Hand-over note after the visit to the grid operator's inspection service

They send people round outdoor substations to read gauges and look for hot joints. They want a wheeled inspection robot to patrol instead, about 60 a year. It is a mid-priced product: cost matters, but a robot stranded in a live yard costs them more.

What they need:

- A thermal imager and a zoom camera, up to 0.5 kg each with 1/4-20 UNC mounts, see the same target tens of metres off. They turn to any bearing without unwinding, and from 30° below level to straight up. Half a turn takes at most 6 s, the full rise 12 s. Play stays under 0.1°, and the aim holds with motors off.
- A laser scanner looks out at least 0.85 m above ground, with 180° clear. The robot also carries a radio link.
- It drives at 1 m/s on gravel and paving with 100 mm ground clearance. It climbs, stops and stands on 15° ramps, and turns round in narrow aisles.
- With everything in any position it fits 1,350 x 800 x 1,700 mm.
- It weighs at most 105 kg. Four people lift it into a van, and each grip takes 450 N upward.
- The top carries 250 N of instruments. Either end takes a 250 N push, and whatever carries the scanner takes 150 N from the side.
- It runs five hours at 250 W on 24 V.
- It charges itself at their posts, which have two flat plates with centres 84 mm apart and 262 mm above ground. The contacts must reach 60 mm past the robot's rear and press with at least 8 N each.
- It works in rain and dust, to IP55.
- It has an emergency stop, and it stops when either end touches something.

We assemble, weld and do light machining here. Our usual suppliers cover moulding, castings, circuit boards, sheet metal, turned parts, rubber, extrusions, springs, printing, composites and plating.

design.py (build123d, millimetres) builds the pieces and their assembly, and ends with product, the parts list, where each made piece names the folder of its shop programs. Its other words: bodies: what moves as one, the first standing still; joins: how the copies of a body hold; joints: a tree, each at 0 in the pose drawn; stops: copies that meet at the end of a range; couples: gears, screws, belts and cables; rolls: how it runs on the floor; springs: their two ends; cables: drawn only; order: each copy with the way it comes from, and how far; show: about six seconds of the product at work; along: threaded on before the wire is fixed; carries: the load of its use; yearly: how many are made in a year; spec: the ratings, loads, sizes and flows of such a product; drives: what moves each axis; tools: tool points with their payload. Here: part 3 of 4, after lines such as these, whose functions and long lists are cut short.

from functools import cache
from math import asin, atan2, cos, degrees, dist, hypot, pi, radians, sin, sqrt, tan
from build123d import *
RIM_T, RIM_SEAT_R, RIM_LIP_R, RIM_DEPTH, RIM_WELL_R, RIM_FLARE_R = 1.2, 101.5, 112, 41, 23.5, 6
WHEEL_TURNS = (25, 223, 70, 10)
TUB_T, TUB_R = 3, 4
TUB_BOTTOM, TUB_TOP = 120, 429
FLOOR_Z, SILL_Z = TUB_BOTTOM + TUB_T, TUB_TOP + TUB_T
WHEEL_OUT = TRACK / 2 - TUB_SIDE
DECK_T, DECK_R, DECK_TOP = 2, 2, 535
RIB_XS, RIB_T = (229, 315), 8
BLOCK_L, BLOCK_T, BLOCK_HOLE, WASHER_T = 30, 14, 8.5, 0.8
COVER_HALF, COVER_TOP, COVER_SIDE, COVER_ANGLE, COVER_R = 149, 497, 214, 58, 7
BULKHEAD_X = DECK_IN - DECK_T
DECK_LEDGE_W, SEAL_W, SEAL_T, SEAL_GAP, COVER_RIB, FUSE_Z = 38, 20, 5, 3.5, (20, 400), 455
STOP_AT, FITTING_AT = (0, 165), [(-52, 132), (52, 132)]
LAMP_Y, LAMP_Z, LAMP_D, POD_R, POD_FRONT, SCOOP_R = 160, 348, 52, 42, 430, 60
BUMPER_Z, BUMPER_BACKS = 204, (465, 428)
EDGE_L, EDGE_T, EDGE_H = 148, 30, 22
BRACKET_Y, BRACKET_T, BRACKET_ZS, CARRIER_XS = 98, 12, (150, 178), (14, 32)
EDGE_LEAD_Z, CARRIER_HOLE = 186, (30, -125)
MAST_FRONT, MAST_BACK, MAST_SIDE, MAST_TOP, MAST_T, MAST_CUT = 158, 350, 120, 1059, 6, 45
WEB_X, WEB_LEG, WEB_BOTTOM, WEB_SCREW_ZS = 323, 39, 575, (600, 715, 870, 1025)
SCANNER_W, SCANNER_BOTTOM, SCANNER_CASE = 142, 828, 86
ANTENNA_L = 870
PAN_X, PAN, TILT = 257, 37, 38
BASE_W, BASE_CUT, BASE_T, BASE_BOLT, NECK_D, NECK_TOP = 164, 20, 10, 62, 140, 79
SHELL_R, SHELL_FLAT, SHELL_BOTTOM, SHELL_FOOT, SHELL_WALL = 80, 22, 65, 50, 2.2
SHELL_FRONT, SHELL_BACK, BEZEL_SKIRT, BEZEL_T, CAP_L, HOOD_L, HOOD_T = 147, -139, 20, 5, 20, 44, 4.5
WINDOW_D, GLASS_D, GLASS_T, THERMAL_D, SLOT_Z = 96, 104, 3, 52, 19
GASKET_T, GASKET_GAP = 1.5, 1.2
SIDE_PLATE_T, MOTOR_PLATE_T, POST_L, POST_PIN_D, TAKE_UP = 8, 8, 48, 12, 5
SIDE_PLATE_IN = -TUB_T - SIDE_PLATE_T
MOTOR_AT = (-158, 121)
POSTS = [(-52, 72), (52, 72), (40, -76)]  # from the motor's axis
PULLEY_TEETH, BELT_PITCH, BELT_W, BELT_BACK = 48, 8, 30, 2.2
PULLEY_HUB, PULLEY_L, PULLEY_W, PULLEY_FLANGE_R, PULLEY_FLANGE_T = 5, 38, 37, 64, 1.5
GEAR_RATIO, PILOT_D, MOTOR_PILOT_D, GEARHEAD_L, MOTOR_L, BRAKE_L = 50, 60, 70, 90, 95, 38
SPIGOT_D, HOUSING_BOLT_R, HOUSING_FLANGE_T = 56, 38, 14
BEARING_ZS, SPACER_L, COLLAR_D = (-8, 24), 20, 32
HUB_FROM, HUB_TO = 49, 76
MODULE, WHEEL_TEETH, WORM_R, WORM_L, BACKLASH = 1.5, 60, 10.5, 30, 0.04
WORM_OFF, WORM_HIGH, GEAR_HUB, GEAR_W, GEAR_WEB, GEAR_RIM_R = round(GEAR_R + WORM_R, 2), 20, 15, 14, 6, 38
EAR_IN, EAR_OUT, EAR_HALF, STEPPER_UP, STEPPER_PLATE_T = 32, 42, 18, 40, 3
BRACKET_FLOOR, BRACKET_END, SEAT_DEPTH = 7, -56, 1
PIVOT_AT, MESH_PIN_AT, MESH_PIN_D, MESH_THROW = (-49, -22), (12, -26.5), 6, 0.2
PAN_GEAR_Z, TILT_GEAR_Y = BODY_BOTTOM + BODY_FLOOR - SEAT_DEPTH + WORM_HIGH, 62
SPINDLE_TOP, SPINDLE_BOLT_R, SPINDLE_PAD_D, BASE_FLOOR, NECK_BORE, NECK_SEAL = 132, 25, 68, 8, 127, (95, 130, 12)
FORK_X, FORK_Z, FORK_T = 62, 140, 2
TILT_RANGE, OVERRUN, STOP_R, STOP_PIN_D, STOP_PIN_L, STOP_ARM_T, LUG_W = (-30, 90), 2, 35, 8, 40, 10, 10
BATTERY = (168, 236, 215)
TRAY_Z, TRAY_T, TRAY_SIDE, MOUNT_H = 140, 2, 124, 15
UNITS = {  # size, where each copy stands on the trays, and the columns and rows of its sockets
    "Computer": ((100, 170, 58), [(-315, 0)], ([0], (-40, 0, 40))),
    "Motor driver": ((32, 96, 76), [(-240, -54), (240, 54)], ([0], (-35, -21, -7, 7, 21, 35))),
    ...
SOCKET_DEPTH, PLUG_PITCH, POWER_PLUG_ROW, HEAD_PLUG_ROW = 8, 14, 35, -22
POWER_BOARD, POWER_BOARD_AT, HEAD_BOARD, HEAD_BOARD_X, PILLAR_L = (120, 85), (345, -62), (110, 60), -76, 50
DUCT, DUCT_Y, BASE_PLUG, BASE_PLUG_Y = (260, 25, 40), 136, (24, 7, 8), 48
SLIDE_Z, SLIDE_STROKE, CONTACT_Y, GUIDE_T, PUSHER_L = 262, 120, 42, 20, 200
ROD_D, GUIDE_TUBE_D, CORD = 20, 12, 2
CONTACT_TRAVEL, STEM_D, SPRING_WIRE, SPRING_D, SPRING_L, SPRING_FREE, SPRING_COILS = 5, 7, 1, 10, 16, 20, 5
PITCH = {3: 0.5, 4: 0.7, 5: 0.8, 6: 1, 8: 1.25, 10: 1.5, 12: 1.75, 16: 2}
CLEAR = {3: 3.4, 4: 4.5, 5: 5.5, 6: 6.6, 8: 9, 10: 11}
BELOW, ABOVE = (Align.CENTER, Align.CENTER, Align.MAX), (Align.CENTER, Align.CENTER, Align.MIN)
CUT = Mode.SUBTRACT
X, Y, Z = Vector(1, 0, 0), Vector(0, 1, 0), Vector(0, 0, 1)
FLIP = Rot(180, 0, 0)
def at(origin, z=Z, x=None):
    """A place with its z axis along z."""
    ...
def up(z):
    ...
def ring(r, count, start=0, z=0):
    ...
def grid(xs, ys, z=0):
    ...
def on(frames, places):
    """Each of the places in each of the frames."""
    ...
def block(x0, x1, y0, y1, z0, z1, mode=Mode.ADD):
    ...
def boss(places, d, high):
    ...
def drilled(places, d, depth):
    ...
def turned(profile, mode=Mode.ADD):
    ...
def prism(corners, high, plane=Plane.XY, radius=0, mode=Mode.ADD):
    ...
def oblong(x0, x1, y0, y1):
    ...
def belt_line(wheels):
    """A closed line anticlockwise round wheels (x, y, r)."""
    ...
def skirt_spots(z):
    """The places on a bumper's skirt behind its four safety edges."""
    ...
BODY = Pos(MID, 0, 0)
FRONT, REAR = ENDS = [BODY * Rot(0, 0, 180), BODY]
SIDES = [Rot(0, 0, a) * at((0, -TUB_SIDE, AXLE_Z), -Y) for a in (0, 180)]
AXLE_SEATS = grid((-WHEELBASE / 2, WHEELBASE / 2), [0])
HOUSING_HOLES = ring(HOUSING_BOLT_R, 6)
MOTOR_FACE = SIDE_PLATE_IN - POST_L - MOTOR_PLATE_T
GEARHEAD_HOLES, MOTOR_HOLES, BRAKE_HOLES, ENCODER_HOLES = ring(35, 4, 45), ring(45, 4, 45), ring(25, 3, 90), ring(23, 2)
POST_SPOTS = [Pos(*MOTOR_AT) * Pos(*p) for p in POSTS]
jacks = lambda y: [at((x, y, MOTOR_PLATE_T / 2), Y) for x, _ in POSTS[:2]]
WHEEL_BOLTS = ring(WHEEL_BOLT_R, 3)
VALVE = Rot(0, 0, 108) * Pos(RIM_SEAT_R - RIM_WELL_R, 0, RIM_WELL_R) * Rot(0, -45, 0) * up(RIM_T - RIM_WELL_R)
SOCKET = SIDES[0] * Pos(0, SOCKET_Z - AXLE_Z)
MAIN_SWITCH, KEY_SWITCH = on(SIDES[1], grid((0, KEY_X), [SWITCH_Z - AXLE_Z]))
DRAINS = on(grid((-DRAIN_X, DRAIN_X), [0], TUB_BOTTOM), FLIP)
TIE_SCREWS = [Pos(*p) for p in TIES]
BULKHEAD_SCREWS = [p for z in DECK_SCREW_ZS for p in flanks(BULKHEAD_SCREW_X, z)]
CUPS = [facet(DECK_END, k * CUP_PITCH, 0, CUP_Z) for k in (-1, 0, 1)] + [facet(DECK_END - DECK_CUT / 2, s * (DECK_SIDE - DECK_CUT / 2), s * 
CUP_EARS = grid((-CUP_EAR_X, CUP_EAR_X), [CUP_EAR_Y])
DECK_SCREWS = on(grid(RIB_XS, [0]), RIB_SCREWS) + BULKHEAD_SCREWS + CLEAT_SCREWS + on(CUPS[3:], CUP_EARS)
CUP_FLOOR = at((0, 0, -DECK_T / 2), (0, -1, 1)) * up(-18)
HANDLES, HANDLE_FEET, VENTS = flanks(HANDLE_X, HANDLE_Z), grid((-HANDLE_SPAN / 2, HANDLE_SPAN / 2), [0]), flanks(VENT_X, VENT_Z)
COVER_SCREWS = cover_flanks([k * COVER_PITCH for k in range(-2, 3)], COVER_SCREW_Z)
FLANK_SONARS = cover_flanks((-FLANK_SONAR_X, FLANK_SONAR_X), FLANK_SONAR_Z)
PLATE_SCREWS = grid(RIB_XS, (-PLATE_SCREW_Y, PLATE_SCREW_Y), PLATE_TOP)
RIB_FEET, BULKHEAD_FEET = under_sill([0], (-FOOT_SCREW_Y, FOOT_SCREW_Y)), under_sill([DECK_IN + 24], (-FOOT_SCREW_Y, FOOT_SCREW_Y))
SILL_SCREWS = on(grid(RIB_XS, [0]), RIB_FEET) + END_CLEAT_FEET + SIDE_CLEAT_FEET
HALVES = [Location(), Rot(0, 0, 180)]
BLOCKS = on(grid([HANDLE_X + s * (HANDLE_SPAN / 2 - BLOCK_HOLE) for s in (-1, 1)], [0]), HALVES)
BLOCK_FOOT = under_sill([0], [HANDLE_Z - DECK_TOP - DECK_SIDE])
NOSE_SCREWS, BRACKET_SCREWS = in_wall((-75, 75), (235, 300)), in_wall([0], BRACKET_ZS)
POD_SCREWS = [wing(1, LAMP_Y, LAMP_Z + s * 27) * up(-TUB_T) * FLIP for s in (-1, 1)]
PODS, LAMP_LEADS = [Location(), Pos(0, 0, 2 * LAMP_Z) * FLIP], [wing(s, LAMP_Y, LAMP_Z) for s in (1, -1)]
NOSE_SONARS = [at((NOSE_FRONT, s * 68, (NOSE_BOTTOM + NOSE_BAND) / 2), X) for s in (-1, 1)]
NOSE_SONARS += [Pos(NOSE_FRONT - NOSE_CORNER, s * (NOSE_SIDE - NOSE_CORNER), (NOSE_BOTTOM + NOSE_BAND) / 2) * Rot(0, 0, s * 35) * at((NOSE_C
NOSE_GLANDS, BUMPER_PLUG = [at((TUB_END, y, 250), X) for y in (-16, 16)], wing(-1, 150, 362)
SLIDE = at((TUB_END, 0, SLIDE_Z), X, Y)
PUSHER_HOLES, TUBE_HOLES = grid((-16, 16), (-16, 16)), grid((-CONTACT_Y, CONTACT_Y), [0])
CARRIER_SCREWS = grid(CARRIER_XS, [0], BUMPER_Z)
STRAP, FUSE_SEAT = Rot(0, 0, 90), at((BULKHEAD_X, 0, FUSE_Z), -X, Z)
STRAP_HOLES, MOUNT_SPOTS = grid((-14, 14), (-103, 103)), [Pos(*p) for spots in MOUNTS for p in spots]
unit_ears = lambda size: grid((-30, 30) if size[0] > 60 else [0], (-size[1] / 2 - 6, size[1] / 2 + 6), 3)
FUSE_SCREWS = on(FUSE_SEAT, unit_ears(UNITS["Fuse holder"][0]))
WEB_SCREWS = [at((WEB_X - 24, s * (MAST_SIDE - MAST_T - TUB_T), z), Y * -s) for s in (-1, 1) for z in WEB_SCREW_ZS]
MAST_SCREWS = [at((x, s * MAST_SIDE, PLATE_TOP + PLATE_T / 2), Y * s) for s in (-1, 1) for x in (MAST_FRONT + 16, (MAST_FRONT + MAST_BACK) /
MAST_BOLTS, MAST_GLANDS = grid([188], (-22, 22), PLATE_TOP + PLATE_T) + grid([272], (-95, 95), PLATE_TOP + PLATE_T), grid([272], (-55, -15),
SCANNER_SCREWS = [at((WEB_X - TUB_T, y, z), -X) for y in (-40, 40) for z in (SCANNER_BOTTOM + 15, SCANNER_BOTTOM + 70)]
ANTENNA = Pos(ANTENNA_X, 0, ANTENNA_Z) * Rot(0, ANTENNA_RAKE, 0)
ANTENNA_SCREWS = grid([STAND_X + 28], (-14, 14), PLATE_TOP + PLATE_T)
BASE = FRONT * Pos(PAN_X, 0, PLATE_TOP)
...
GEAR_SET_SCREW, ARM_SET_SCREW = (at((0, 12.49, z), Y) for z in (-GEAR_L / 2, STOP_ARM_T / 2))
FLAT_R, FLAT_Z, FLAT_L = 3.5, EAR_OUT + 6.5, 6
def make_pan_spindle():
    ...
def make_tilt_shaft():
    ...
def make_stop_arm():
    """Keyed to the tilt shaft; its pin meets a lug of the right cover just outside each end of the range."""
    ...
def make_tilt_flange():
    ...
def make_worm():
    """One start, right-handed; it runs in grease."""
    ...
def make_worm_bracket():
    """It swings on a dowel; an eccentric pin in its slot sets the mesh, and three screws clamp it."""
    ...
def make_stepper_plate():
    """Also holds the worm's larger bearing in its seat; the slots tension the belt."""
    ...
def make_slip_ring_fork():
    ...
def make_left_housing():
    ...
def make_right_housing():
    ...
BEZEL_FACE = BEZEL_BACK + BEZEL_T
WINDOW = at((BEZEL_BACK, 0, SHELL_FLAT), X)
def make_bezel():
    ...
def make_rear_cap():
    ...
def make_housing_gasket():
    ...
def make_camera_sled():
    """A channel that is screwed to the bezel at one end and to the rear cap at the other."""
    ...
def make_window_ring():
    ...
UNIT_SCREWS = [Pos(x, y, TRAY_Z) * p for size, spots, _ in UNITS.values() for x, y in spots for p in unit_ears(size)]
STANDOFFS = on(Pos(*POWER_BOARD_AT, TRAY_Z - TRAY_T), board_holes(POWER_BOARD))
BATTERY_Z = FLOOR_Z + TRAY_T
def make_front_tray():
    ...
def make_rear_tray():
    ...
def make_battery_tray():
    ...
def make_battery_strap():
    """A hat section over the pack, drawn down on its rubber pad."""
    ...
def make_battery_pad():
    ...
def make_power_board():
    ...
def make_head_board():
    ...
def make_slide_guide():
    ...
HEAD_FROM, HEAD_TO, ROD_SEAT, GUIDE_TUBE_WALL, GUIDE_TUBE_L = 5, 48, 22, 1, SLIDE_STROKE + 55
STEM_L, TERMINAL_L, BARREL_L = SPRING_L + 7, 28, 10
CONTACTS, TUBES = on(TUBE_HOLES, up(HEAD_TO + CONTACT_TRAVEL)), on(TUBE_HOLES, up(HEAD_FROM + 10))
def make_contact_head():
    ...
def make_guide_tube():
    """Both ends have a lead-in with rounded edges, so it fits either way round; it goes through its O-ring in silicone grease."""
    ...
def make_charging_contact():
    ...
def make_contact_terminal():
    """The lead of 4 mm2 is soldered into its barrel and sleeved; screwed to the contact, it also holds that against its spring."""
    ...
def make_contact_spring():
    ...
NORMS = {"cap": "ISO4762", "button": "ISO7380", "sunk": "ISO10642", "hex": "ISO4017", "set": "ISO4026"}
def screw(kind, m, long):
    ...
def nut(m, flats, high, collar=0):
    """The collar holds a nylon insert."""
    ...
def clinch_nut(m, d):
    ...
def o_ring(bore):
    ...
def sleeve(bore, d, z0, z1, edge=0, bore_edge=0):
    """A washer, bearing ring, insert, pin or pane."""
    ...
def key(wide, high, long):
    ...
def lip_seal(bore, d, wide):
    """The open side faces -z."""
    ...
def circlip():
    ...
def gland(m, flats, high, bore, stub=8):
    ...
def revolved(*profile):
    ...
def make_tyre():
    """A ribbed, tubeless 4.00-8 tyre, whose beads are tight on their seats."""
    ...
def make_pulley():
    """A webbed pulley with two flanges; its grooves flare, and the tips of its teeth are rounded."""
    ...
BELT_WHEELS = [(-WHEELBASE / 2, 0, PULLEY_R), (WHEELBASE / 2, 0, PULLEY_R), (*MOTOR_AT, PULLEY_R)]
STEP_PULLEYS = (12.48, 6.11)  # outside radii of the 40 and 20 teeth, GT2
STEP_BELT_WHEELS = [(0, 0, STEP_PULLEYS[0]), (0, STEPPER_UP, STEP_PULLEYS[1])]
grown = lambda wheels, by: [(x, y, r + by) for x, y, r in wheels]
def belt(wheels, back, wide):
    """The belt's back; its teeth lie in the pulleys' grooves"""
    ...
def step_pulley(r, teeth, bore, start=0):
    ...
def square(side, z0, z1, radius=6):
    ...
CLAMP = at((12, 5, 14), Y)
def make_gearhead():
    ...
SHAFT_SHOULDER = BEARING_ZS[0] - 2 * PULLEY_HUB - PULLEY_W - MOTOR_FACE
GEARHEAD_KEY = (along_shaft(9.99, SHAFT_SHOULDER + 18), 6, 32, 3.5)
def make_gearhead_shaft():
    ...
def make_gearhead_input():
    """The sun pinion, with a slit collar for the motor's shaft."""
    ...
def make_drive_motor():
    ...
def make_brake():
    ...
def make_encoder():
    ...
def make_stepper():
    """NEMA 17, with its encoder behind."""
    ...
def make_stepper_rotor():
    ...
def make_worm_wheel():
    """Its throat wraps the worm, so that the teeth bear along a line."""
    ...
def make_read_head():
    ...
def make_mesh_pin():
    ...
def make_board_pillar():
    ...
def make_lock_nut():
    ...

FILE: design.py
@cache
def camera(long, lens, hood, reach=65):
    with BuildPart() as unit:
        prism(oblong(-33, 33, SLED_Z, SLED_Z + 70), long, Plane.YZ.offset(100 - long), 5)
        boss([at((100, 0, SHELL_FLAT), X)], lens, reach)
        with Locations(at((100 + reach, 0, SHELL_FLAT), X)):
            Cone(lens / 2, hood / 2, 20, align=BELOW)
            Cone(lens / 2 - 4, hood / 2 - 2, 12, align=BELOW, mode=CUT)
        drilled(on(CAMERA_SCREWS, up(-SLED_T)), 6.35, 9)  # 1/4-20 UNC
    return unit.part


@cache
def make_scanner():
    """A case, a core inside the conical window for the beam, and a lid."""
    half, foot = SCANNER_W / 2, Pos(WEB_X + SCANNER_W / 2, 0, SCANNER_BOTTOM)
    with BuildPart() as unit:
        prism(oblong(-half, half, -half, half), SCANNER_CASE, Plane(foot), 34)
        fillet(unit.edges().group_by(Axis.Z)[0], 6)
        prism(oblong(-half, 22 - half, -46, 46), MAST_TOP - SCANNER_BOTTOM - 10, Plane(foot), 4)
        boss([foot * up(MAST_TOP - SCANNER_BOTTOM - 14)], SCANNER_W - 4, 14)
        boss([foot], 80, MAST_TOP - SCANNER_BOTTOM)
        drilled(on(SCANNER_SCREWS, up(-TUB_T)), 5, 12)
    return unit.part


@cache
def make_scanner_window():
    top = MAST_TOP - SCANNER_BOTTOM - 14
    with BuildPart() as hood:
        turned([(40, SCANNER_CASE), (66, SCANNER_CASE), (66, SCANNER_CASE + 24, 2), (46, SCANNER_CASE + 24), (54, top - 34), (64, top - 32), (64, top), (40, top)])
        block(-SCANNER_W / 2, 22 - SCANNER_W / 2, -46, 46, SCANNER_CASE, top, CUT)
    return hood.part


@cache
def electric_unit(name):
    """A case with its sockets on top, and an ear at each side."""
    size, _, sockets = UNITS[name]
    x, y, z = size[0] / 2, size[1] / 2, size[2]
    with BuildPart() as unit:
        prism(oblong(-x, x, -y, y), z, radius=3)
        block(3 - x, x - 3, -y - 11, y + 11, 0, 3)
        if name in ("Computer", "Motor driver"):
            with Locations(grid((-x, x), range(8 - int(y), int(y) - 4, 8), z)):
                Box(2 * x - 24, 4, z / 2, mode=CUT)
        with Locations(grid(*sockets, z)):
            Box(16, 10, SOCKET_DEPTH, align=BELOW, mode=CUT)
        drilled(unit_ears(size), CLEAR[4], 3)
    return unit.part


POLE_SPOTS = grid([55], (90, -90), BATTERY[2])


@cache
def make_battery():
    with BuildPart() as pack:
        prism(oblong(-BATTERY[0] / 2, BATTERY[0] / 2, -BATTERY[1] / 2, BATTERY[1] / 2), BATTERY[2], radius=8)
        boss(POLE_SPOTS, 18, 8)
        for y in (-55, 55):  # handles
            prism(oblong(-65, 65, BATTERY[2] - 20, BATTERY[2] + 42), 16, Plane.XZ.offset(y - 8), 14)
            prism(oblong(-54, 54, BATTERY[2], BATTERY[2] + 31), 16, Plane.XZ.offset(y - 8), 5, CUT)
    return pack.part


@cache
def make_pusher():
    with BuildPart() as case:
        square(44, -10, 0, 4)
        boss([up(-PUSHER_L)], 34, PUSHER_L)
        prism(oblong(-20, 20, -20, 60), 24, Plane.XY.offset(-PUSHER_L), 12)
        boss([Pos(0, 39, -PUSHER_L)], 36, 95)
        drilled([up(0)], 20.2, 10)
        drilled([up(-10)], 26.2, SLIDE_STROKE + 20)
        drilled(PUSHER_HOLES, 5, 10)
    return case.part


@cache
def make_pusher_rod():
    end, piston = TUB_T + GUIDE_T + HEAD_FROM + 6, -10 - SLIDE_STROKE
    with BuildPart() as rod:
        turned([(0, piston - 20), (13, piston - 20), (13, piston), (10, piston), (10, end, 0.5), (0, end)])
        drilled([up(end)], 8, 18)
    return rod.part


@cache
def make_charging_socket():
    with BuildPart() as socket:
        turned([(0, -12), (12, -12), (12, 0), (29, 0), (29, 4, 1), (18, 4), (18, 20), (24, 20), (24, 34, 2), (0, 34)])
        prism([(2, -18), (14, -14), (17, -30), (10, -33)], 4, Plane.XY.offset(29), 1.5)  # the cap's tab
    return socket.part


SWITCH_STUDS = grid((-11, 11), [0], -TUB_T - 40)


@cache
def make_main_switch():
    with BuildPart() as switch:
        turned([(0, -TUB_T - 28), (22, -TUB_T - 28, 2), (22, -TUB_T), (12, -TUB_T), (12, 10), (0, 10)])
        block(-10, 10, -3, 3, 10, 30)
        boss(SWITCH_STUDS, 8, 12)
    return switch.part


@cache
def make_key_switch():
    with BuildPart() as switch:
        turned([(0, -40), (10.5, -40), (10.5, -12), (11, -12), (11, 0), (14.5, 0), (14.5, 8, 1), (9, 8), (9, 14, 1), (0, 14)])
        block(-1, 1, -4, 4, 6, 14, CUT)
    return switch.part


DECK_PLUG_TOP = 32


@cache
def make_deck_plug():
    """A fluted coupling ring under a shell with a two-screw cable clamp."""
    with BuildPart() as plug:
        turned([(12, 3), (20, 3, 1), (20, 19, 2), (13, 19), (11, 24), (8, 24), (8, DECK_PLUG_TOP, 1), (0, DECK_PLUG_TOP), (0, 14), (12, 14)])
        drilled(ring(21, 12, 0, 19), 4, 16)
        prism(oblong(-17, 17, 24.5, DECK_PLUG_TOP - 0.5), 6, Plane.XZ.offset(-3), 3)
        boss([at((x, 5, DECK_PLUG_TOP - 4), -Y) for x in (-13, 13)], 5.5, 10)
    return plug.part


@cache
def make_base_plug():
    long, wide, high = BASE_PLUG
    with BuildPart() as plug:
        block(-8, 8, -8, 8, 0, 2)
        block(-long / 2, long / 2, -wide / 2, wide / 2, 2, high)
    return plug.part


@cache
def make_cable_duct():
    long, wide, high = DUCT
    with BuildPart() as duct:
        block(-long / 2, long / 2, -wide / 2, wide / 2, 0, high)
        block(-long / 2, long / 2, 1.5 - wide / 2, wide / 2 - 1.5, 1.5, high - 1.5, CUT)
    return duct.part


@cache
def make_safety_edge():
    with BuildPart() as edge:
        block(-EDGE_L / 2, EDGE_L / 2, -EDGE_H / 2, EDGE_H / 2, 0, EDGE_T)
        fillet(edge.edges().group_by(Axis.Z)[-1], 8)
    return edge.part

@cache
def make_flank_sonar():
    with BuildPart() as sonar:
        turned([(0, -16), (12, -16), (12, 0), (21, 0), (21, 9, 2), (13, 9), (13, 5), (10, 5), (10, 8, 1), (0, 8)])
        drilled(ring(23, 6, 0, 9), 8, 7)
    return sonar.part


SONAR = ((0, -16), (10, -16), (10, 0), (11.5, 0), (11.5, 2), (8, 2), (8, 0.5), (0, 0.5))
VALVE_STEM = ((0, -RIM_T - 3), (8, -RIM_T - 3), (8, -RIM_T - 0.8), (5.7, -RIM_T - 0.8), (5.7, 1.6), (6.6, 1.6), (3.8, 10), (3.8, 22), (0, 22))
VENT_PLUG = ((0, -9), (6.6, -9), (7.4, -DECK_T - 0.1), (6.95, -DECK_T - 0.1), (6.95, 0), (10, 0), (10, 2, 0.8), (5, 2), (5, 0.5), (0, 0.5))
HEADLAMP = ((0, -25), (LAMP_D / 2, -25), (LAMP_D / 2, -2), (LAMP_D / 2 - 3, -2), (LAMP_D / 2 - 3, -3), (15, 0), (0, 1))
STOP_BUTTON = ((0, -48), (10.5, -48), (10.5, -12), (11, -12), (11, 0), (14.5, 0), (14.5, 8), (10, 8), (10, 14), (18, 20), (18, 30, 3), (0, 31))
PLUG = ((0, -14), (12, -14), (12, 0), (19, 0), (19, 4), (15, 4), (15, 12), (20, 12), (20, 30, 2), (16, 30), (16, 50, 3), (0, 50))
ROD_ANTENNA = ((0, -42), (7, -42), (7, -16), (8, -16), (8, 0), (19, 0), (19, 40), (13, 70), (12, ANTENNA_L, 4), (0, ANTENNA_L))
MOUNT = ((0, 6), (2.5, 6), (2.5, 0), (10, 0), (10, MOUNT_H), (2.5, MOUNT_H), (2.5, MOUNT_H - 7), (0, MOUNT_H - 7))
DRIVE_ROTOR = ((0, -MOTOR_L - BRAKE_L - 6), (7, -MOTOR_L - BRAKE_L - 6), (7, 14.2 - MOTOR_L), (20, 14.2 - MOTOR_L), (20, -14.2), (7, -14.2), (7, 28), (0, 28))
SLIP_RING = ((0, -26), (6.4, -26), (6.4, 0), (11, 0), (11, 3), (2.1, 3), (2.1, -10), (0, -10))
SLIP_RING_ROTOR = ((0, -9.9), (2, -9.9), (2, 3.2), (4.5, 3.2), (4.5, 15), (0, 15))
GROMMET = ((4, -TUB_T - 1.5), (6.8, -TUB_T - 1.5, 0.7), (6.8, -TUB_T), (6, -TUB_T), (6, 0), (7.5, 0), (7.5, 1.5, 0.7), (4, 1.5))
DRAIN = ((1, -TUB_T - 1), (6.8, -TUB_T - 1, 0.5), (6.8, -TUB_T), (6, -TUB_T), (6, 0), (8, 0), (8, 1.5), (4, 1.5), (2, 8), (1, 8))
DECK_SOCKET = ((0, -24), (7, -24, 1), (7, -10), (12, -10), (12, 0), (19, 0), (19, 3), (12, 3), (12, 13, 0.8), (0, 13))
CAMERA_SCREW = ((0, -8), (3.175, -8), (3.175, 0), (6, 0), (6, 3, 0.8), (0, 3))


# Where the copies stand

AXLES = on(SIDES, AXLE_SEATS)
WHEELS = [seat * Rot(0, 0, turn) for seat, turn in zip(AXLES, WHEEL_TURNS)]
OUTER_RIMS = on(WHEELS, up(WHEEL_OUT))
SPINDLE = BASE
HOUSINGS = AXLES + [HEAD * PAN_HOUSING]
GEARHEADS = on(SIDES, Pos(*MOTOR_AT, MOTOR_FACE))
MOTORS = on(GEARHEADS, up(-GEARHEAD_L))
BRAKES = on(MOTORS, up(-MOTOR_L) * FLIP)
PULLEYS = on(WHEELS, up(BEARING_ZS[0]) * FLIP) + on(GEARHEADS, up(SHAFT_SHOULDER))
POST_WASHERS = on(SIDES, on(POST_SPOTS, up(MOTOR_FACE) * FLIP))
CARRIERS = [end * Pos(back, 0) for end, back in zip(ENDS, BUMPER_BACKS)]
BRACKETS = on(ENDS, grid([0], (-BRACKET_Y, BRACKET_Y)))
WORM_DRIVES = on(HEAD, [PAN_DRIVE, TILT_DRIVE])
TILT_SHAFT = CRADLE * at((0, 0, 0), Y, -Z)
GEARS = [SPINDLE * up(PAN_GEAR_Z), TILT_SHAFT * up(TILT_GEAR_Y) * FLIP]
STOP_ARM = TILT_SHAFT * up(STOP_ARM_Y)
WORM_AXES = on(WORM_DRIVES, at((0, 0, 0), X, Y))
WORMS = [axis * Rot(0, 0, turn * WHEEL_TEETH) for axis, turn in zip(WORM_AXES, (PAN, -TILT))]
STEPPERS = on(WORM_DRIVES, STEPPER)
STEP_PULLEY_SEATS = (on(WORMS, up(EAR_OUT)), STEPPERS)
FLANGES = on(CRADLE, FLANGE_SEATS)
TILT_BEARINGS = on(FLANGES, up(-12))
PUSHER = REAR * SLIDE * up(-TUB_T - GUIDE_T)
TRAY_MOUNTS = on(up(FLOOR_Z), MOUNT_SPOTS)
WASHERS = on(ENDS, DECK_SCREWS), on(BODY, COVER_SCREWS), on(SHELLS, SLED_SCREWS)
LIP_NUTS, FOOT_NUTS = on(on(ENDS, BULKHEAD_SCREWS), up(-2 * DECK_T) * FLIP), on(on(ENDS, BULKHEAD_FEET), up(-TUB_T - DECK_T) * FLIP)
SLIDE_CONTACTS = on(REAR * SLIDE, CONTACTS)
GUIDE_RINGS = REAR * SLIDE * up(-TUB_T - 0.65 * CORD)
COVER_FITTINGS = [BODY * Pos(*p, COVER_TOP) for p in FITTING_AT]
RIGHT_MAST_SIDE = Pos(0, 2 * MAST_SIDE - MAST_T)
seated = lambda frames, seats: on(frames, [place * up(-deep) for place, _, _, deep in seats])
EDGES = on(CARRIERS, skirt_spots(BUMPER_Z - 4 - EDGE_H / 2))

# Each screw: its head, thread and length
SCREWS = {
    "Housing screw": ("cap", 6, 25, on(HOUSINGS, on(up(HOUSING_FLANGE_T), HOUSING_HOLES))),
    "Tie screw": ("button", 6, 10, on(SIDES, TIE_SCREWS)),
    "Outer post screw": ("sunk", 8, 25, on(SIDES, on(POST_SPOTS, up(-TUB_T)))),
    "Inner post screw": ("cap", 8, 20, on(POST_WASHERS, up(2))),
    "Jack screw": ("cap", 5, 25, on(GEARHEADS, jacks(POSTS[0][1] + POST_PIN_D / 2 + 25))),
    "Gearhead screw": ("cap", 6, 20, on(GEARHEADS, on(up(MOTOR_PLATE_T), GEARHEAD_HOLES))),
    "Motor screw": ("cap", 6, 20, on(MOTORS, on(up(-8) * FLIP, MOTOR_HOLES))),
    "Clamp screw": ("cap", 5, 16, on(MOTORS, CLAMP)),
    "Brake screw": ("cap", 4, 40, on(BRAKES, on(up(BRAKE_L - 6), BRAKE_HOLES))),
    "Encoder screw": ("cap", 3, 10, on(BRAKES, on(up(BRAKE_L - 3), ENCODER_HOLES))),
    "Pulley screw": ("hex", 8, 20, on(PULLEYS, up(PULLEY_L + 4))),
    "Wheel bolt": ("hex", 10, 16, on(OUTER_RIMS, on(up(RIM_T + 2), WHEEL_BOLTS))),
    "Bracket screw": ("cap", 6, 12, on(BRACKETS, BRACKET_SCREWS)),
    "Carrier screw": ("button", 6, 12, on(CARRIERS, on(grid([0], (-BRACKET_Y, BRACKET_Y)), CARRIER_SCREWS))),
    "Nose screw": ("cap", 4, 10, on(FRONT, NOSE_SCREWS + on(PODS, POD_SCREWS))),
    "Tray screw": ("button", 5, 8, on(TRAY_MOUNTS, up(MOUNT_H + TRAY_T))),
    "Unit screw": ("cap", 4, 10, UNIT_SCREWS + on(REAR, FUSE_SCREWS)),
    "Board screw": ("button", 3, 8, on(STANDOFFS, up(11.6)) + on(HEAD, on(BOARD_PADS, up(PILLAR_L + 1.6)))),
    "Pusher screw": ("button", 5, 30, on(REAR * SLIDE, PUSHER_HOLES)),
    "Rod screw": ("cap", 8, 25, [REAR * SLIDE * up(ROD_SEAT + 1.6)]),
    "Sill screw": ("cap", 5, 12, on(ENDS, SILL_SCREWS)),
    "Bulkhead screw": ("cap", 5, 10, on(ENDS, BULKHEAD_FEET)),
    "Block screw": ("hex", 5, 12, on(on(ENDS, BLOCKS), BLOCK_FOOT)),  # a flat spanner reaches them over the tyres
    "Deck screw": ("button", 4, 10, on(WASHERS[0], up(WASHER_T))),
    "Cover screw": ("button", 4, 8, on(WASHERS[1], up(WASHER_T))),
    "Handle screw": ("button", 6, 25, on(ENDS, on(HANDLES, on(HANDLE_FEET, up(-DECK_T - BLOCK_T) * FLIP)))),
    "Plate screw": ("sunk", 5, 20, on(ENDS, PLATE_SCREWS)),
    "Mast screw": ("cap", 5, 16, on(REAR, MAST_SCREWS)),
    "Web screw": ("button", 5, 8, on(REAR, WEB_SCREWS)),
    "Antenna screw": ("cap", 5, 12, on(REAR, on(ANTENNA_SCREWS, up(MAST_T)))),
    "Scanner screw": ("cap", 5, 12, on(REAR, SCANNER_SCREWS)),
    "Mast bolt": ("hex", 8, 20, on(REAR, MAST_BOLTS)),
    "Base bolt": ("sunk", 8, 20, on(BASE, BASE_BOLTS)),
    "Spindle screw": ("sunk", 6, 16, on(BASE, SPINDLE_BOLTS)),
    "Side cover screw": ("sunk", 5, 20, on(HEAD, on(HALVES, HEAD_SCREWS))),
    "Floor screw": ("sunk", 5, 16, on(HEAD, under_floor(on(PAN_DRIVE, PAN_FEET)))),
    "Worm bracket screw": ("cap", 5, 16, on(WORM_DRIVES[1], on(TILT_FEET, up(BRACKET_FLOOR)))),
    "Ear screw": ("cap", 3, 8, on(WORM_DRIVES, on(EAR_HOLES, up(STEPPER_PLATE_T)))),
    "Stepper screw": ("cap", 3, 6, on(STEPPERS, on(up(STEPPER_PLATE_T), STEPPER_HOLES))),
    "Sensor screw": ("cap", 3, 8, on(WORM_DRIVES, on(SENSOR_HOLES, up(4)))),
    "Fork screw": ("sunk", 5, 16, on(HEAD, under_floor(on(FORK, FORK_SCREWS)))),
    "Hub set screw": ("set", 5, 8, on(on(GEARS, GEAR_SET_SCREW) + [STOP_ARM * ARM_SET_SCREW], up(8))),
    "Worm set screw": ("set", 3, 4, on(STEP_PULLEY_SEATS[0], at((FLAT_R + 4, 0, 6.5), X))),
    "Stepper set screw": ("set", 3, 4, on(STEP_PULLEY_SEATS[1], at((6, 0, 6.5), X))),
    "Flange set screw": ("set", 5, 12, on(FLANGES, at((24.49, 0, SET_SCREW.position.Z), X))),
    "Flange screw": ("cap", 5, 12, on(FLANGES, on(FLANGE_HOLES, up(-6.5) * FLIP))),
    "Bezel screw": ("button", 4, 35, on(SHELLS, ports(BEZEL_FACE, X))),
    "Cap screw": ("button", 4, 30, on(SHELLS, ports(CAP_BACK, -X))),
    "Sled screw": ("button", 4, 10, on(WASHERS[2], up(WASHER_T))),
    "Sled post screw": ("cap", 4, 10, on(SHELLS, on(SLED_POSTS, up(SLED_T)))),
}
screws = lambda name: [place * screw(*SCREWS[name][:3]) for place in SCREWS[name][3]]
copies = lambda piece, places: [place * piece for place in places]
units = lambda name: copies(electric_unit(name), [Pos(*p, TRAY_Z) for p in UNITS[name][1]])
INSERTS = on(SCREWS["Nose screw"][3], up(-TUB_T)) + on(on(ENDS, CUPS[3:]), on(CUP_EARS, up(-DECK_T)))
MAIN_BEARINGS = on(HOUSINGS, [up(z) for z in BEARING_ZS]) + TILT_BEARINGS
PULLEY_END_BEARINGS, TAIL_BEARINGS = on(WORM_AXES, up(EAR_OUT - 8)), on(WORM_AXES, up(-EAR_IN - 8))

if __name__ == "__main__":
    assembly = Compound(children=[
        Location() * make_tub(),  # Tub-1
        FRONT * make_front_wall(),  # Front wall-1
        REAR * make_rear_wall(),  # Rear wall-1
        BODY * make_sill(),  # Sill-1
        FRONT * make_nose(),  # Nose-1
        *copies(make_lamp_pod(), on(FRONT, PODS)),  # Lamp pod
        *copies(revolved(*HEADLAMP), on(FRONT, on(PODS, at((POD_FRONT, LAMP_Y, LAMP_Z), X)))),  # Headlamp
        *copies(sleeve(4, 5, -8, 0), INSERTS),  # Insert
        *copies(make_front_bracket(), BRACKETS[:2]),  # Front bracket
        *copies(make_rear_bracket(), BRACKETS[2:]),  # Rear bracket
        *copies(make_bumper_carrier(), CARRIERS),  # Bumper carrier
        *copies(make_safety_edge(), EDGES),  # Safety edge
        *copies(revolved(*GROMMET), on(CARRIERS, Pos(*CARRIER_HOLE, BUMPER_Z)) + on(FRONT, LAMP_LEADS)),  # Grommet
        SOCKET * make_charging_socket(),  # Charging socket-1
        MAIN_SWITCH * make_main_switch(),  # Main switch-1
        KEY_SWITCH * make_key_switch(),  # Key switch-1
        *copies(revolved(*DRAIN), DRAINS),  # Drain valve
        REAR * BUMPER_PLUG * revolved(*PLUG),  # Bumper plug-1
        *copies(make_end_deck(), ENDS),  # End deck
        BODY * make_middle_cover(),  # Middle cover-1
        *copies(make_cover_rib(), on(ENDS, Pos(BULKHEAD_X - SEAL_W - 4, 0, COVER_TOP - DECK_T) * Rot(0, 180, 0))),  # Cover rib
        *copies(make_deck_rib(), on(ENDS, grid(RIB_XS, [0]))),  # Deck rib
        *copies(make_bulkhead(), ENDS),  # Bulkhead
        *copies(make_deck_ledge(), ENDS),  # Deck ledge
        *copies(make_cover_ledge(), ENDS),  # Cover ledge
        *copies(clinch_nut(4, 7.9), LIP_NUTS),  # Lip nut
        *copies(clinch_nut(5, 8.7), FOOT_NUTS),  # Foot nut
        *copies(make_end_cleat(), ENDS),  # End cleat
        *copies(make_side_cleat(), ENDS),  # Side cleat
        *copies(make_deck_gasket(), ENDS),  # Deck gasket
        *copies(make_cover_gasket(), ENDS),  # Cover gasket
        *copies(make_side_gasket(), on(ENDS, grid([s * (BULKHEAD_X - SEAL_W + SIDE_CLEAT_L / 2) / 2 for s in (-1, 1)], [0]))),  # Side gasket
        *copies(sleeve(4.3, 9, 0, WASHER_T), [place for some in WASHERS for place in some]),  # Sealing washer
        FRONT * make_head_plate(),  # Head plate-1
        REAR * make_mast_plate(),  # Mast plate-1
        *copies(make_sonar_cup(), on(ENDS, CUPS[:3])),  # Sonar cup
        *copies(make_corner_cup(), on(ENDS, CUPS[3:])),  # Corner cup
        *copies(revolved(*SONAR), on(on(ENDS, CUPS), CUP_FLOOR) + on(FRONT, on(NOSE_SONARS, up(-1)))),  # Sonar
        *copies(make_flank_sonar(), on(BODY, FLANK_SONARS)),  # Flank sonar
        *copies(make_handle(), on(ENDS, HANDLES)),  # Handle
        *copies(make_handle_block(), on(ENDS, BLOCKS)),  # Handle block
        *copies(revolved(*VENT_PLUG), on(ENDS, VENTS)),  # Vent plug
        BODY * Pos(*STOP_AT, COVER_TOP) * revolved(*STOP_BUTTON),  # Stop button-1
        *copies(nut(22, 27, 5), on([BODY * Pos(*STOP_AT, COVER_TOP - DECK_T), KEY_SWITCH * up(-TUB_T)], FLIP)),  # Button nut
        *copies(revolved(*DECK_SOCKET), COVER_FITTINGS),  # Deck socket
        *copies(make_deck_plug(), COVER_FITTINGS),  # Deck plug
        *copies(nut(24, 30, 5), on(on(BODY, FLANK_SONARS) + COVER_FITTINGS, up(-DECK_T) * FLIP) + on([SOCKET, REAR * BUMPER_PLUG], up(-TUB_T) * FLIP) + [MAIN_SWITCH]),  # Panel nut
        *copies(gland(16, 19, 25, 10), on(BASE, BASE_GLANDS) + on(REAR, MAST_GLANDS)),  # Gland
        *copies(gland(12, 15, 22, 4), on(FRONT, NOSE_GLANDS)),  # Nose gland
        *copies(nut(12, 15, 3), on(on(FRONT, NOSE_GLANDS), up(-TUB_T) * FLIP)),  # Gland nut
        REAR * ANTENNA * up(-MAST_T) * FLIP * nut(16, 22, 4),  # Antenna nut-1
        *copies(make_mast_side(), on(REAR, [Location(), RIGHT_MAST_SIDE])),  # Mast side
        REAR * make_mast_foot(),  # Mast foot-1
        REAR * make_mast_web(),  # Mast web-1
        REAR * make_antenna_bracket(),  # Antenna bracket-1
        REAR * ANTENNA * revolved(*ROD_ANTENNA),  # Antenna-1
        REAR * make_scanner(),  # Scanner-1
        REAR * Pos(WEB_X + SCANNER_W / 2, 0, SCANNER_BOTTOM) * make_scanner_window(),  # Scanner window-1
        *copies(make_side_plate(), on(SIDES, up(-TUB_T))),  # Side plate
        *copies(make_motor_post(), on(SIDES, on(POST_SPOTS, up(SIDE_PLATE_IN - POST_L)))),  # Motor post
        *copies(sleeve(8.4, 24, 0, 2), POST_WASHERS),  # Post washer
        *copies(make_motor_plate(), GEARHEADS),  # Motor plate
        *copies(make_gearhead(), GEARHEADS),  # Gearhead
        *copies(make_gearhead_shaft(), GEARHEADS),  # Gearhead output
        *copies(make_gearhead_input(), MOTORS),  # Gearhead input
        *copies(make_drive_motor(), MOTORS),  # Drive motor
        *copies(revolved(*DRIVE_ROTOR), MOTORS),  # Drive rotor
        *copies(make_brake(), BRAKES),  # Brake
        *copies(make_encoder(), on(BRAKES, up(BRAKE_L - 6))),  # Encoder
        *copies(belt(BELT_WHEELS, BELT_BACK, BELT_W), on(SIDES, up(BEARING_ZS[0] - PULLEY_HUB - (PULLEY_W + BELT_W) / 2))),  # Drive belt
        *copies(make_pulley(), PULLEYS),  # Pulley
        *copies(key(6, 6, 32), seated(WHEELS, AXLE_KEYS[:1]) + seated(GEARHEADS, [GEARHEAD_KEY])),  # Pulley key
        *copies(make_end_washer(), on(PULLEYS, up(PULLEY_L))),  # End washer
        *copies(make_bearing_housing(), HOUSINGS),  # Bearing housing
        *copies(sleeve(32.5, 47, 0, 12, 0.3), MAIN_BEARINGS),  # Main bearing outer
        *copies(sleeve(25, 32, 0, 12, 0, 0.3), MAIN_BEARINGS),  # Main bearing inner
        *copies(make_bearing_spacer(), on(HOUSINGS, up(BEARING_ZS[0] + 12)) + [STOP_ARM * up(-SPACER_L)]),  # Bearing spacer
        *copies(circlip(), on(HOUSINGS, up(BEARING_ZS[1] + 12))),  # Circlip
        *copies(lip_seal(COLLAR_D, 47, 7), on(HOUSINGS, up(39)) + on(FLANGES, up(1.5))),  # Shaft seal
        *copies(make_axle(), WHEELS),  # Axle
        *copies(key(8, 7, 18), seated(WHEELS, AXLE_KEYS[1:]) + seated(SPINDLE, SPINDLE_KEYS) + seated(TILT_SHAFT, SHAFT_KEYS[:2])),  # Hub key
        *copies(make_hub(), WHEELS),  # Hub
        *copies(sleeve(17, 30, 0, 5, 0.5), on(WHEELS, up(HUB_TO))),  # Axle washer
        *copies(nut(16, 24, 14.8, 4.8), on(WHEELS, up(HUB_TO + 5))),  # Axle nut
        *copies(make_outer_rim(), OUTER_RIMS),  # Outer rim
        *copies(make_inner_rim(), on(OUTER_RIMS, FLIP)),  # Inner rim
        *copies(make_tyre(), OUTER_RIMS),  # Tyre
        *copies(revolved(*VALVE_STEM), on(OUTER_RIMS, VALVE)),  # Valve stem
        *copies(sleeve(10.5, 20, 0, 2), on(OUTER_RIMS, on(up(RIM_T), WHEEL_BOLTS))),  # Wheel washer
        STRAP * make_battery_tray(),  # Battery tray-1
        up(BATTERY_Z) * make_battery(),  # Battery-1
        STRAP * make_battery_pad(),  # Battery pad-1
        STRAP * make_battery_strap(),  # Battery strap-1
        *copies(sleeve(0, 5, 0, 16), on(STRAP * up(TUB_BOTTOM), STRAP_HOLES)),  # Strap stud
        *copies(nut(5, 8, 4.7, 1.5), on(STRAP * up(BATTERY_Z + TRAY_T), STRAP_HOLES)),  # Strap nut
        *copies(sleeve(0, 5, 0, 8), on(up(TUB_BOTTOM), MOUNT_SPOTS)),  # Mount stud
        *copies(revolved(*MOUNT), TRAY_MOUNTS),  # Rubber mount
        Location() * make_front_tray(),  # Front tray-1
        Location() * make_rear_tray(),  # Rear tray-1
        *copies(clinch_nut(4, 7.9), on(SCREWS["Unit screw"][3], up(-3 - TRAY_T) * FLIP)),  # Tray nut
        *units("Computer"),  # Computer
        *units("Motor driver"),  # Motor driver
        *units("Motion controller"),  # Motion controller
        *units("Wireless bridge"),  # Wireless bridge
        *units("Contactor"),  # Contactor
        *units("Safety controller"),  # Safety controller
        REAR * FUSE_SEAT * electric_unit("Fuse holder"),  # Fuse holder-1
        *units("Charge diode"),  # Charge diode
        *copies(make_cable_duct(), grid([0], (-DUCT_Y, DUCT_Y), FLOOR_Z)),  # Cable duct
        *copies(sleeve(3, 4.2, 0, 10), STANDOFFS),  # Standoff
        Pos(*POWER_BOARD_AT, TRAY_Z - TRAY_T + 10) * make_power_board(),  # Power board-1
        REAR * SLIDE * up(-TUB_T) * make_slide_guide(),  # Slide guide-1
        GUIDE_RINGS * o_ring(ROD_D),  # Rod seal-1
        *copies(o_ring(GUIDE_TUBE_D), on(GUIDE_RINGS, TUBE_HOLES)),  # Tube seal
        PUSHER * make_pusher(),  # Pusher-1
        PUSHER * make_pusher_rod(),  # Pusher rod-1
        REAR * SLIDE * make_contact_head(),  # Contact head-1
        *copies(make_guide_tube(), on(REAR * SLIDE, TUBES)),  # Guide tube
        REAR * SLIDE * up(ROD_SEAT) * sleeve(8.4, 16, 0, 1.6),  # Rod washer-1
        *copies(make_contact_spring(), on(SLIDE_CONTACTS, up(-SPRING_L))),  # Contact spring
        *copies(make_contact_terminal(), on(SLIDE_CONTACTS, up(-STEM_L))),  # Contact terminal
        *copies(make_charging_contact(), SLIDE_CONTACTS),  # Charging contact
        BASE * make_pan_base(),  # Pan base-1
        BASE * up(NECK_TOP - NECK_SEAL[2]) * lip_seal(*NECK_SEAL),  # Neck seal-1
        *copies(make_base_plug(), on(BASE, grid([0], (-BASE_PLUG_Y, BASE_PLUG_Y), BASE_FLOOR - 1))),  # Base plug
        SPINDLE * make_pan_spindle(),  # Pan spindle-1
        SPINDLE * up(GEAR_TOP) * make_lock_nut(),  # Lock nut-1
        SPINDLE * up(SPINDLE_TOP) * revolved(*SLIP_RING),  # Slip ring-1

        HEAD * up(SPINDLE_TOP) * revolved(*SLIP_RING_ROTOR),  # Slip ring rotor-1
        HEAD * FORK * make_slip_ring_fork(),  # Slip ring fork-1
        *copies(clinch_nut(5, 8.7), on(HEAD * FORK, on(FORK_SCREWS, up(FORK_T)))),  # Fork nut
        HEAD * make_head_body(),  # Head body-1
        *copies(make_side_cover(), on(HEAD, HALVES)),  # Side cover
        *copies(sleeve(0, 4, 0, 12, 0.4), on(on(HEAD, on(HALVES, HEAD_DOWELS)), up(-8)) + on(WORM_DRIVES, LOCATORS[0] * up(-7))),  # Dowel
        *copies(make_mesh_pin(), on(WORM_DRIVES, LOCATORS[1])),  # Mesh pin
        *copies(make_board_pillar(), on(HEAD, BOARD_PADS)),  # Board pillar
        HEAD * BOARD_SEAT * up(PILLAR_L) * make_head_board(),  # Head board-1
        *copies(make_worm_wheel(), GEARS),  # Worm wheel
        *copies(sleeve(60, 2 * GEAR_RIM_R - 0.1, GEAR_WEB / 2, GEAR_W / 2, 0.3), GEARS),  # Encoder ring
        *copies(make_worm_bracket(), WORM_DRIVES),  # Worm bracket
        *copies(make_worm(), WORMS),  # Worm
        *copies(sleeve(17.6, 28, 0, 8, 0.3), PULLEY_END_BEARINGS),  # Pulley-end bearing outer
        *copies(sleeve(12, 17.1, 0, 8, 0, 0.3), PULLEY_END_BEARINGS),  # Pulley-end bearing inner
        *copies(sleeve(13, 22, 0, 7, 0.3), TAIL_BEARINGS),  # Tail bearing outer
        *copies(sleeve(8, 12.5, 0, 7, 0, 0.3), TAIL_BEARINGS),  # Tail bearing inner
        *copies(sleeve(16, 22, -0.2, 0), TAIL_BEARINGS),  # Worm shim
        *copies(make_stepper_plate(), WORM_DRIVES),  # Stepper plate
        *copies(make_stepper(), STEPPERS),  # Stepper
        *copies(make_stepper_rotor(), STEPPERS),  # Stepper rotor
        *copies(step_pulley(STEP_PULLEYS[0], 40, 8), STEP_PULLEY_SEATS[0]),  # Worm pulley
        *copies(step_pulley(STEP_PULLEYS[1], 20, 5, 3.5), STEPPERS),  # Stepper pulley
        *copies(belt(STEP_BELT_WHEELS, 0.65, 6), on(WORM_AXES, up(EAR_OUT + 11.5))),  # Stepper belt
        *copies(make_read_head(), WORM_DRIVES),  # Read head
        TILT_SHAFT * make_tilt_shaft(),  # Tilt shaft-1
        STOP_ARM * make_stop_arm(),  # Stop arm-1
        STOP_ARM * STOP_PIN * up(STOP_ARM_T - STOP_PIN_L) * sleeve(0, STOP_PIN_D + 0.08, 0, STOP_PIN_L, 0.8),  # Stop pin-1
        *copies(key(6, 6, 20), seated(TILT_SHAFT, SHAFT_KEYS[2:])),  # Flange key
        *copies(make_tilt_flange(), FLANGES),  # Tilt flange
        SHELLS[0] * make_left_housing(),  # Left housing-1
        SHELLS[1] * make_right_housing(),  # Right housing-1
        *copies(make_housing_gasket(), on(SHELLS, grid([x - GASKET_T / 2 for x in (SHELL_FRONT + GASKET_GAP / 2, SHELL_BACK - GASKET_GAP / 2)], [0]))),  # Housing gasket
        *copies(make_bezel(), SHELLS),  # Bezel
        *copies(make_rear_cap(), SHELLS),  # Rear cap
        *copies(make_camera_sled(), SHELLS),  # Camera sled
        *copies(clinch_nut(4, 7.9), on(WASHERS[2], up(-CAP_WALL - SLED_T) * FLIP)),  # Sled nut
        SHELLS[0] * camera(110, 50, 58),  # Thermal imager-1
        SHELLS[1] * camera(130, 62, 100),  # Zoom camera-1
        *copies(revolved(*CAMERA_SCREW), on(SHELLS, CAMERA_SCREWS)),  # Camera screw
        SHELLS[0] * WINDOW * make_window_ring(),  # Window ring-1
        SHELLS[0] * WINDOW * sleeve(0, THERMAL_D + 6, 0, 2),  # Thermal window-1
        SHELLS[1] * WINDOW * sleeve(0, GLASS_D, 0, GLASS_T),  # Camera window-1
        *screws("Housing screw"),  # Housing screw
        *screws("Tie screw"),  # Tie screw
        *screws("Outer post screw"),  # Outer post screw
        *screws("Inner post screw"),  # Inner post screw
        *screws("Gearhead screw"),  # Gearhead screw
        *screws("Motor screw"),  # Motor screw
        *screws("Clamp screw"),  # Clamp screw
        *screws("Brake screw"),  # Brake screw
        *screws("Encoder screw"),  # Encoder screw
        *screws("Jack screw"),  # Jack screw
        *screws("Pulley screw"),  # Pulley screw
        *screws("Wheel bolt"),  # Wheel bolt
        *screws("Bracket screw"),  # Bracket screw
        *screws("Carrier screw"),  # Carrier screw
        *screws("Nose screw"),  # Nose screw
        *screws("Tray screw"),  # Tray screw
        *screws("Unit screw"),  # Unit screw
        *screws("Board screw"),  # Board screw
        *screws("Pusher screw"),  # Pusher screw
        *screws("Rod screw"),  # Rod screw
        *screws("Sill screw"),  # Sill screw
        *screws("Bulkhead screw"),  # Bulkhead screw
        *screws("Block screw"),  # Block screw
        *screws("Deck screw"),  # Deck screw
        *screws("Cover screw"),  # Cover screw
        *screws("Handle screw"),  # Handle screw
        *screws("Plate screw"),  # Plate screw
        *screws("Mast screw"),  # Mast screw
        *screws("Web screw"),  # Web screw
        *screws("Antenna screw"),  # Antenna screw
        *screws("Scanner screw"),  # Scanner screw
        *screws("Mast bolt"),  # Mast bolt
        *screws("Base bolt"),  # Base bolt
        *screws("Spindle screw"),  # Spindle screw
        *screws("Side cover screw"),  # Side cover screw
        *screws("Worm bracket screw"),  # Worm bracket screw
        *screws("Ear screw"),  # Ear screw
        *screws("Stepper screw"),  # Stepper screw
        *screws("Sensor screw"),  # Sensor screw
        *screws("Fork screw"),  # Fork screw
        *screws("Floor screw"),  # Floor screw
        *screws("Hub set screw"),  # Hub set screw
        *screws("Worm set screw"),  # Worm set screw
        *screws("Stepper set screw"),  # Stepper set screw
        *screws("Flange set screw"),  # Flange set screw
        *screws("Flange screw"),  # Flange screw
        *screws("Bezel screw"),  # Bezel screw
        *screws("Cap screw"),  # Cap screw
        *screws("Sled screw"),  # Sled screw
        *screws("Sled post screw"),  # Sled post screw
    ])


# The product

WHITE, BLACK, GREY, RUBBER, STEEL = "#e6eaf2 paint", "#1b1b1e paint", "#e4e4de paint", "black rubber", "zinc steel"
SHEET, PLATE = "aluminium 5052-H32", "aluminium 6061-T6"
MADE = {
    (SHEET, BLACK): ["Tub", "Front wall", "Rear wall", "Sill", "Bumper carrier", "Bulkhead", "Deck ledge", "Cover ledge"],
    (SHEET, WHITE): ["End deck", "Middle cover"],
    (SHEET, "#2b2626 paint"): ["Mast web"],
    (SHEET, "aluminium"): ["Antenna bracket", "Battery tray", "Battery strap", "Front tray", "Rear tray", "Camera sled", "Slip ring fork"],
    (PLATE, "#2b2626 paint"): ["Mast side", "Mast foot"],
    (PLATE, "anodised aluminium"): ["Head plate", "Mast plate", "Bearing housing"],
    (PLATE, "aluminium"): ["Deck rib", "End cleat", "Side cleat", "Handle block", "Side plate", "Motor plate", "Motor post", "Bearing spacer", "Worm bracket", "Stepper plate", "Stop arm"],
    (PLATE, GREY): ["Tilt flange"],
    (PLATE, "#1b1b1e anodised"): ["Window ring"],
    ("aluminium 7075-T6", "#1b1b1e anodised"): ["Hub"],
    ("aluminium 6063-T6", "aluminium"): ["Cover rib"],
    ("aluminium 6063-T6", GREY): ["Left housing", "Right housing"],
    ("aluminium A356", GREY): ["Pan base", "Head body", "Side cover", "Bezel", "Rear cap"],
    ("alloy steel 42CrMo4", STEEL): ["Axle"],
    ("alloy steel 42CrMo4", "steel"): ["Worm"],
    ("stainless steel 303", "stainless steel"): ["Pan spindle", "Tilt shaft", "End washer"],
    ("stainless steel 304", "stainless steel"): ["Guide tube", "Contact spring"],
    ("stainless steel 304", "polished stainless steel"): ["Handle"],
    (PLATE, BLACK): ["Front bracket", "Rear bracket"],
    ("steel DC01", "white paint"): ["Outer rim", "Inner rim"],
    ("brass C360", "brass"): ["Contact terminal"],
    ("copper", "silver"): ["Charging contact"],
    ("acetal (POM)", "white plastic"): ["Slide guide"],
    ("PA12", "#26272b plastic"): ["Nose", "Lamp pod", "Contact head"],
    ("PA12", WHITE): ["Sonar cup", "Corner cup"],
    ("foam", RUBBER): ["Deck gasket", "Side gasket", "Battery pad"],
    ("silicone", "#cfcfca rubber"): ["Housing gasket"],
    ("FR4", "green plastic"): ["Power board", "Head board"],
}
STANDARD = {"Insert": "INSERT M4x8", "Standoff": "STANDOFF M3x10", "Dowel": "ISO2338 4x12", "Gland": "GLAND M16", "Nose gland": "GLAND M12", "Rod washer": "ISO7089 M8",
            "Tray nut": "CLINCH M4", "Lip nut": "CLINCH M4", "Sled nut": "CLINCH M4", "Foot nut": "CLINCH M5", "Fork nut": "CLINCH M5", "Strap stud": "STUD M5x16", "Mount stud": "STUD M5x8", "Strap nut": "ISO7040 M5",
            "Sealing washer": "NYLON M4", "Rod seal": f"ORING {ROD_D}x{CORD}", "Tube seal": f"ORING {GUIDE_TUBE_D}x{CORD}",
            "Axle nut": "ISO7040 M16", "Wheel washer": "ISO7089 M10", **{f"{name} bearing {part}": f"BEARING {size}" for name, size in (("Main", 6005), ("Pulley-end", 6001), ("Tail", 608)) for part in ("outer", "inner")},
            **{name: f"{NORMS[kind]} M{m}x{long}" for name, (kind, m, long, _) in SCREWS.items()}}
FINISHES = {"Gland": "nickel", "Nose gland": "nickel", **{name: "stainless steel" for name in SCREWS}, **{name: "yellow zinc steel" for name in ("Axle nut", "Wheel bolt", "Wheel washer")},
            **{name: "black zinc steel" for name in ("Mast screw", "Web screw", "Carrier screw", "Tie screw")}}
xyz = lambda v: [round(c, 3) + 0.0 for c in v]
axis_of = lambda place: xyz(Plane(place).z_dir)


def threads(places, m, long, male=False, pitch=None):
    return [{"male": male, "d": m, "pitch": pitch or PITCH[m], "from": xyz(p.position), "to": xyz((p * up(-long)).position)} for p in places]


def bought(what, material, finish, grams, *lists, **more):
    return {"bought": what, "material": material, "finish": finish, "grams": grams, **({"threads": [t for some in lists for t in some]} if lists else {}), **more}


panel_thread = lambda m, long: threads([up(0)], m, long, True, 1.5)
GEARHEAD, MOTOR = "planetary gearbox size 80, 50:1, 110 Nm, output bearings for 3 kN", "brushless motor 24 V 400 W, 3000 rpm, 1.27 Nm"
STEP_MOTOR, PUSH_ROD = "closed-loop stepper motor NEMA 17, 24 V 1.5 A, 0.45 Nm, with encoder", "linear actuator 24 V 1 A, 200 N, stroke 120, with end switches"
SCANNER, RING = "2D laser scanner 24 V 10 W, IP67, Ethernet", "capsule slip ring 12.8, 18 ways of 2 A"
BOUGHT = {
    "Tyre": bought("ribbed tubeless tyre 4.00-8, 2 ply, run at 0.7 bar", "rubber NR", RUBBER, 1500),
    "Valve stem": bought("snap-in tyre valve TR412", "rubber EPDM", RUBBER, 8),
    "Gearhead": bought(GEARHEAD, "steel", "steel", 1700, threads(GEARHEAD_HOLES + on(up(-GEARHEAD_L) * FLIP, MOTOR_HOLES), 6, 14)),
    "Gearhead output": bought(GEARHEAD, "steel", "steel", 450, threads([up(SHAFT_SHOULDER + PULLEY_L - 1)], 8, 20)),
    "Gearhead input": bought(GEARHEAD, "steel", "steel", 80, threads([CLAMP * up(-5.75)], 5, 12)),
    "Drive motor": bought(MOTOR, "aluminium", "black paint", 1350, threads(on(up(-MOTOR_L) * FLIP, BRAKE_HOLES), 4, 12)),
    "Drive rotor": bought(MOTOR, "steel", "steel", 550),
    "Brake": bought("spring-applied brake 24 V 8 W, 0.8 Nm, with hand release", "steel", STEEL, 370, threads(on(up(BRAKE_L - 6), ENCODER_HOLES), 3, 9)),
    "Encoder": bought("incremental encoder 5 V, 1000 lines", "PC", "black plastic", 40),
    "Pulley": bought(f"flanged timing pulley HTD {PULLEY_TEETH}-8M-{BELT_W}, hard anodised, bore 20 H7 with keyway", "aluminium", "aluminium", 450),
    "Post washer": bought("large washer ISO 7093, 8.4 x 24 x 2", "steel", STEEL, 6),
    "Drive belt": bought(f"high-torque toothed belt HTD {BELT_PITCH * round(belt_line(grown(BELT_WHEELS, 0.69)).length / BELT_PITCH)}-8M-30", "rubber CR", RUBBER, 220),
    "Stepper": bought(STEP_MOTOR, "steel", "black paint", 300, threads(STEPPER_HOLES, 3, 4.5)),
    "Stepper rotor": bought(STEP_MOTOR, "steel", "steel", 80),
    "Worm pulley": bought("GT2 pulley, 40 teeth, bore 8", "aluminium", "aluminium", 16, threads([at((7.5, 0, 6.5), X)], 3, 3.5)),
    "Stepper pulley": bought("GT2 pulley, 20 teeth, bore 5", "aluminium", "aluminium", 6, threads([at((7.5, 0, 6.5), X)], 3, 5)),
    "Stepper belt": bought("toothed belt GT2 140 x 6", "rubber CR", RUBBER, 2),
    "Worm wheel": bought("throated worm wheel, module 1.5, 60 teeth, for one right-hand start, bore 25 H7 with keyway and set screw hole", "phosphor bronze", "bronze", 570, threads([GEAR_SET_SCREW * up(6.5)], 5, 6.5)),
    "Encoder ring": bought("magnetic ring 60 x 76 x 4 for an absolute encoder", "stainless steel 430", "black plastic", 40),
    "Read head": bought("read head of an absolute ring encoder, 5 V, 17 bit, SPI", "PBT-GF30", "black plastic", 8),
    "Mesh pin": bought(f"eccentric locating pin 4 / {MESH_PIN_D}, throw {MESH_THROW}, with hexagon socket", "steel", "steel", 2.5),
    "Stop pin": bought(f"grooved pin ISO 8740, {STOP_PIN_D} x {STOP_PIN_L}", "steel", "steel", 16),
    "Worm shim": bought("shim DIN 988, 16 x 22 x 0.2", "steel", "steel", 0.3),
    "Board pillar": bought(f"hexagon pillar M3 x {PILLAR_L}, male and female", "brass", "nickel", 11, threads([up(0)], 3, 6, True), threads([up(PILLAR_L)], 3, 8)),
    "Base plug": bought("keyed in-line plug and socket, 8 ways of 2 A, 7 x 6 in section, in a self-adhesive clip", "PA6", "white plastic", 3),
    "Slip ring": bought(RING, "PC", "black plastic", 10),
    "Slip ring rotor": bought(RING, "PC", "black plastic", 4),
    "Axle washer": bought("hardened washer 17 x 30 x 5", "steel C45", "yellow zinc steel", 19),
    "Grommet": bought("rubber grommet for a 12 mm hole in 3 mm sheet", "rubber EPDM", RUBBER, 1),
    "Drain valve": bought("snap-in duckbill drain valve for a 12 mm hole in 3 mm sheet", "rubber EPDM", RUBBER, 1),
    "Cover gasket": bought(f"self-adhesive closed-cell EPDM foam strip {SEAL_W} x {SEAL_T}, cut to length", "foam", RUBBER, 8),
    "Cable duct": bought("self-adhesive cable duct 25 x 40 with lid, cut to length", "PVC", "grey plastic", 65),
    "Lock nut": bought("self-locking nut GUK, M25 x 1.5", "steel", STEEL, 35, threads([up(7)], 25, 7, pitch=1.5)),
    "Circlip": bought("circlip DIN 472, 47 x 1.75", "spring steel", "blackened steel", 7, flexible=True),
    "Shaft seal": bought("lip seal 32 x 47 x 7", "rubber NBR", RUBBER, 10),
    "Neck seal": bought("lip seal 95 x 130 x 12", "rubber NBR", RUBBER, 80),
    "Pulley key": bought("key DIN 6885 A 6 x 6 x 32", "steel C45", "steel", 9),
    "Hub key": bought("key DIN 6885 A 8 x 7 x 18", "steel C45", "steel", 7),
    "Flange key": bought("key DIN 6885 A 6 x 6 x 20", "steel C45", "steel", 5),
    "Battery": bought("LiFePO4 battery pack 25.6 V 50 Ah, with protection board, thermistor and two handles", "ABS", "#24407a plastic", 10500),
    "Computer": bought("fanless computer 24 V 25 W", "aluminium", "dark grey paint", 900),
    "Motor driver": bought("brushless servo driver 24 V, 20 A, 45 A peak, CAN, with safe torque off and two limit inputs", "aluminium", "black paint", 300),
    "Motion controller": bought("motion controller 12 V 3 W, with inertial sensor and sonar inputs", "aluminium", "aluminium", 180),
    "Wireless bridge": bought("802.11n bridge with four-port Ethernet switch and passive PoE, 24 V 6 W", "aluminium", "#3d6fa8 paint", 230),
    "Contactor": bought("two-pole DC contactor 100 A, coil 24 V 5 W, with mirror contact", "PA6-GF30", "black plastic", 250),
    "Safety controller": bought("two-channel safety controller 24 V 3 W, with inputs for stop button and two 8k2 edges, monitored reset and force-guided relays of 6 A, those for the wheels' drives delayed by 0.1 s", "PA6", "#e0c020 plastic", 200),
    "Fuse holder": bought("fuse box with minus bar, main fuse 60 A and branch fuses of 40, 25 and 7.5 A", "PA6-GF30", "#b02020 plastic", 90),
    "Charge diode": bought("ideal diode module with two inputs and common minus, 60 V 30 A", "aluminium", "black paint", 70),
    "Main switch": bought("battery isolator switch 48 V 100 A, IP67", "PA6-GF30", "black plastic", 90, threads([up(10)], 24, 10 + TUB_T, True, 1.5)),
    "Key switch": bought("key switch 22 mm, tow - run - reset, 24 V 3 A, IP65", "PA6", "black plastic", 50, panel_thread(22, 12)),
    "Rubber mount": bought("rubber mount 20 x 15, tapped M5 at both ends", "rubber NR", RUBBER, 12, threads([FLIP], 5, 6), threads([up(MOUNT_H)], 5, 7)),
    "Pusher": bought(PUSH_ROD, "aluminium", "aluminium", 600, threads(PUSHER_HOLES, 5, 10)),
    "Pusher rod": bought(PUSH_ROD, "stainless steel 304", "stainless steel", 130, threads([up(TUB_T + GUIDE_T + HEAD_FROM + 6)], 8, 18)),
    "Charging socket": bought("charging socket 24 V 20 A with cap, IP67", "aluminium", "#8a8a90 paint", 110, panel_thread(24, 12)),
    "Bumper plug": bought("circular connector with socket, 4 poles, IP67", "PA6", "black plastic", 60, panel_thread(24, 14)),
    "Safety edge": bought(f"safety edge {EDGE_T} x {EDGE_H} x {EDGE_L}, 20 of overtravel, for a chain that ends in 8k2", "rubber EPDM", "#303036 rubber", 55),
    "Headlamp": bought("LED lamp 24 V 5 W, IP67", "PC", "#e8ecf0 plastic", 60),
    "Sonar": bought("ultrasonic sensor 20 mm, 12 V, IP67", "PBT-GF30", "black plastic", 10),
    "Flank sonar": bought("ultrasonic sensor M24, 12 V, IP67", "PBT-GF30", "#3a3b40 plastic", 30, panel_thread(24, 16)),
    "Vent plug": bought("snap-in membrane vent 14", "TPE", "#2a2f3a plastic", 2),
    "Stop button": bought("emergency stop button 22 mm, two break contacts, 24 V 3 A, with plug", "PA6", "#d01830 plastic", 50, panel_thread(22, 12)),
    "Button nut": bought("panel nut M22 x 1.5", "PA6", "black plastic", 3, threads([up(5)], 22, 5, pitch=1.5)),
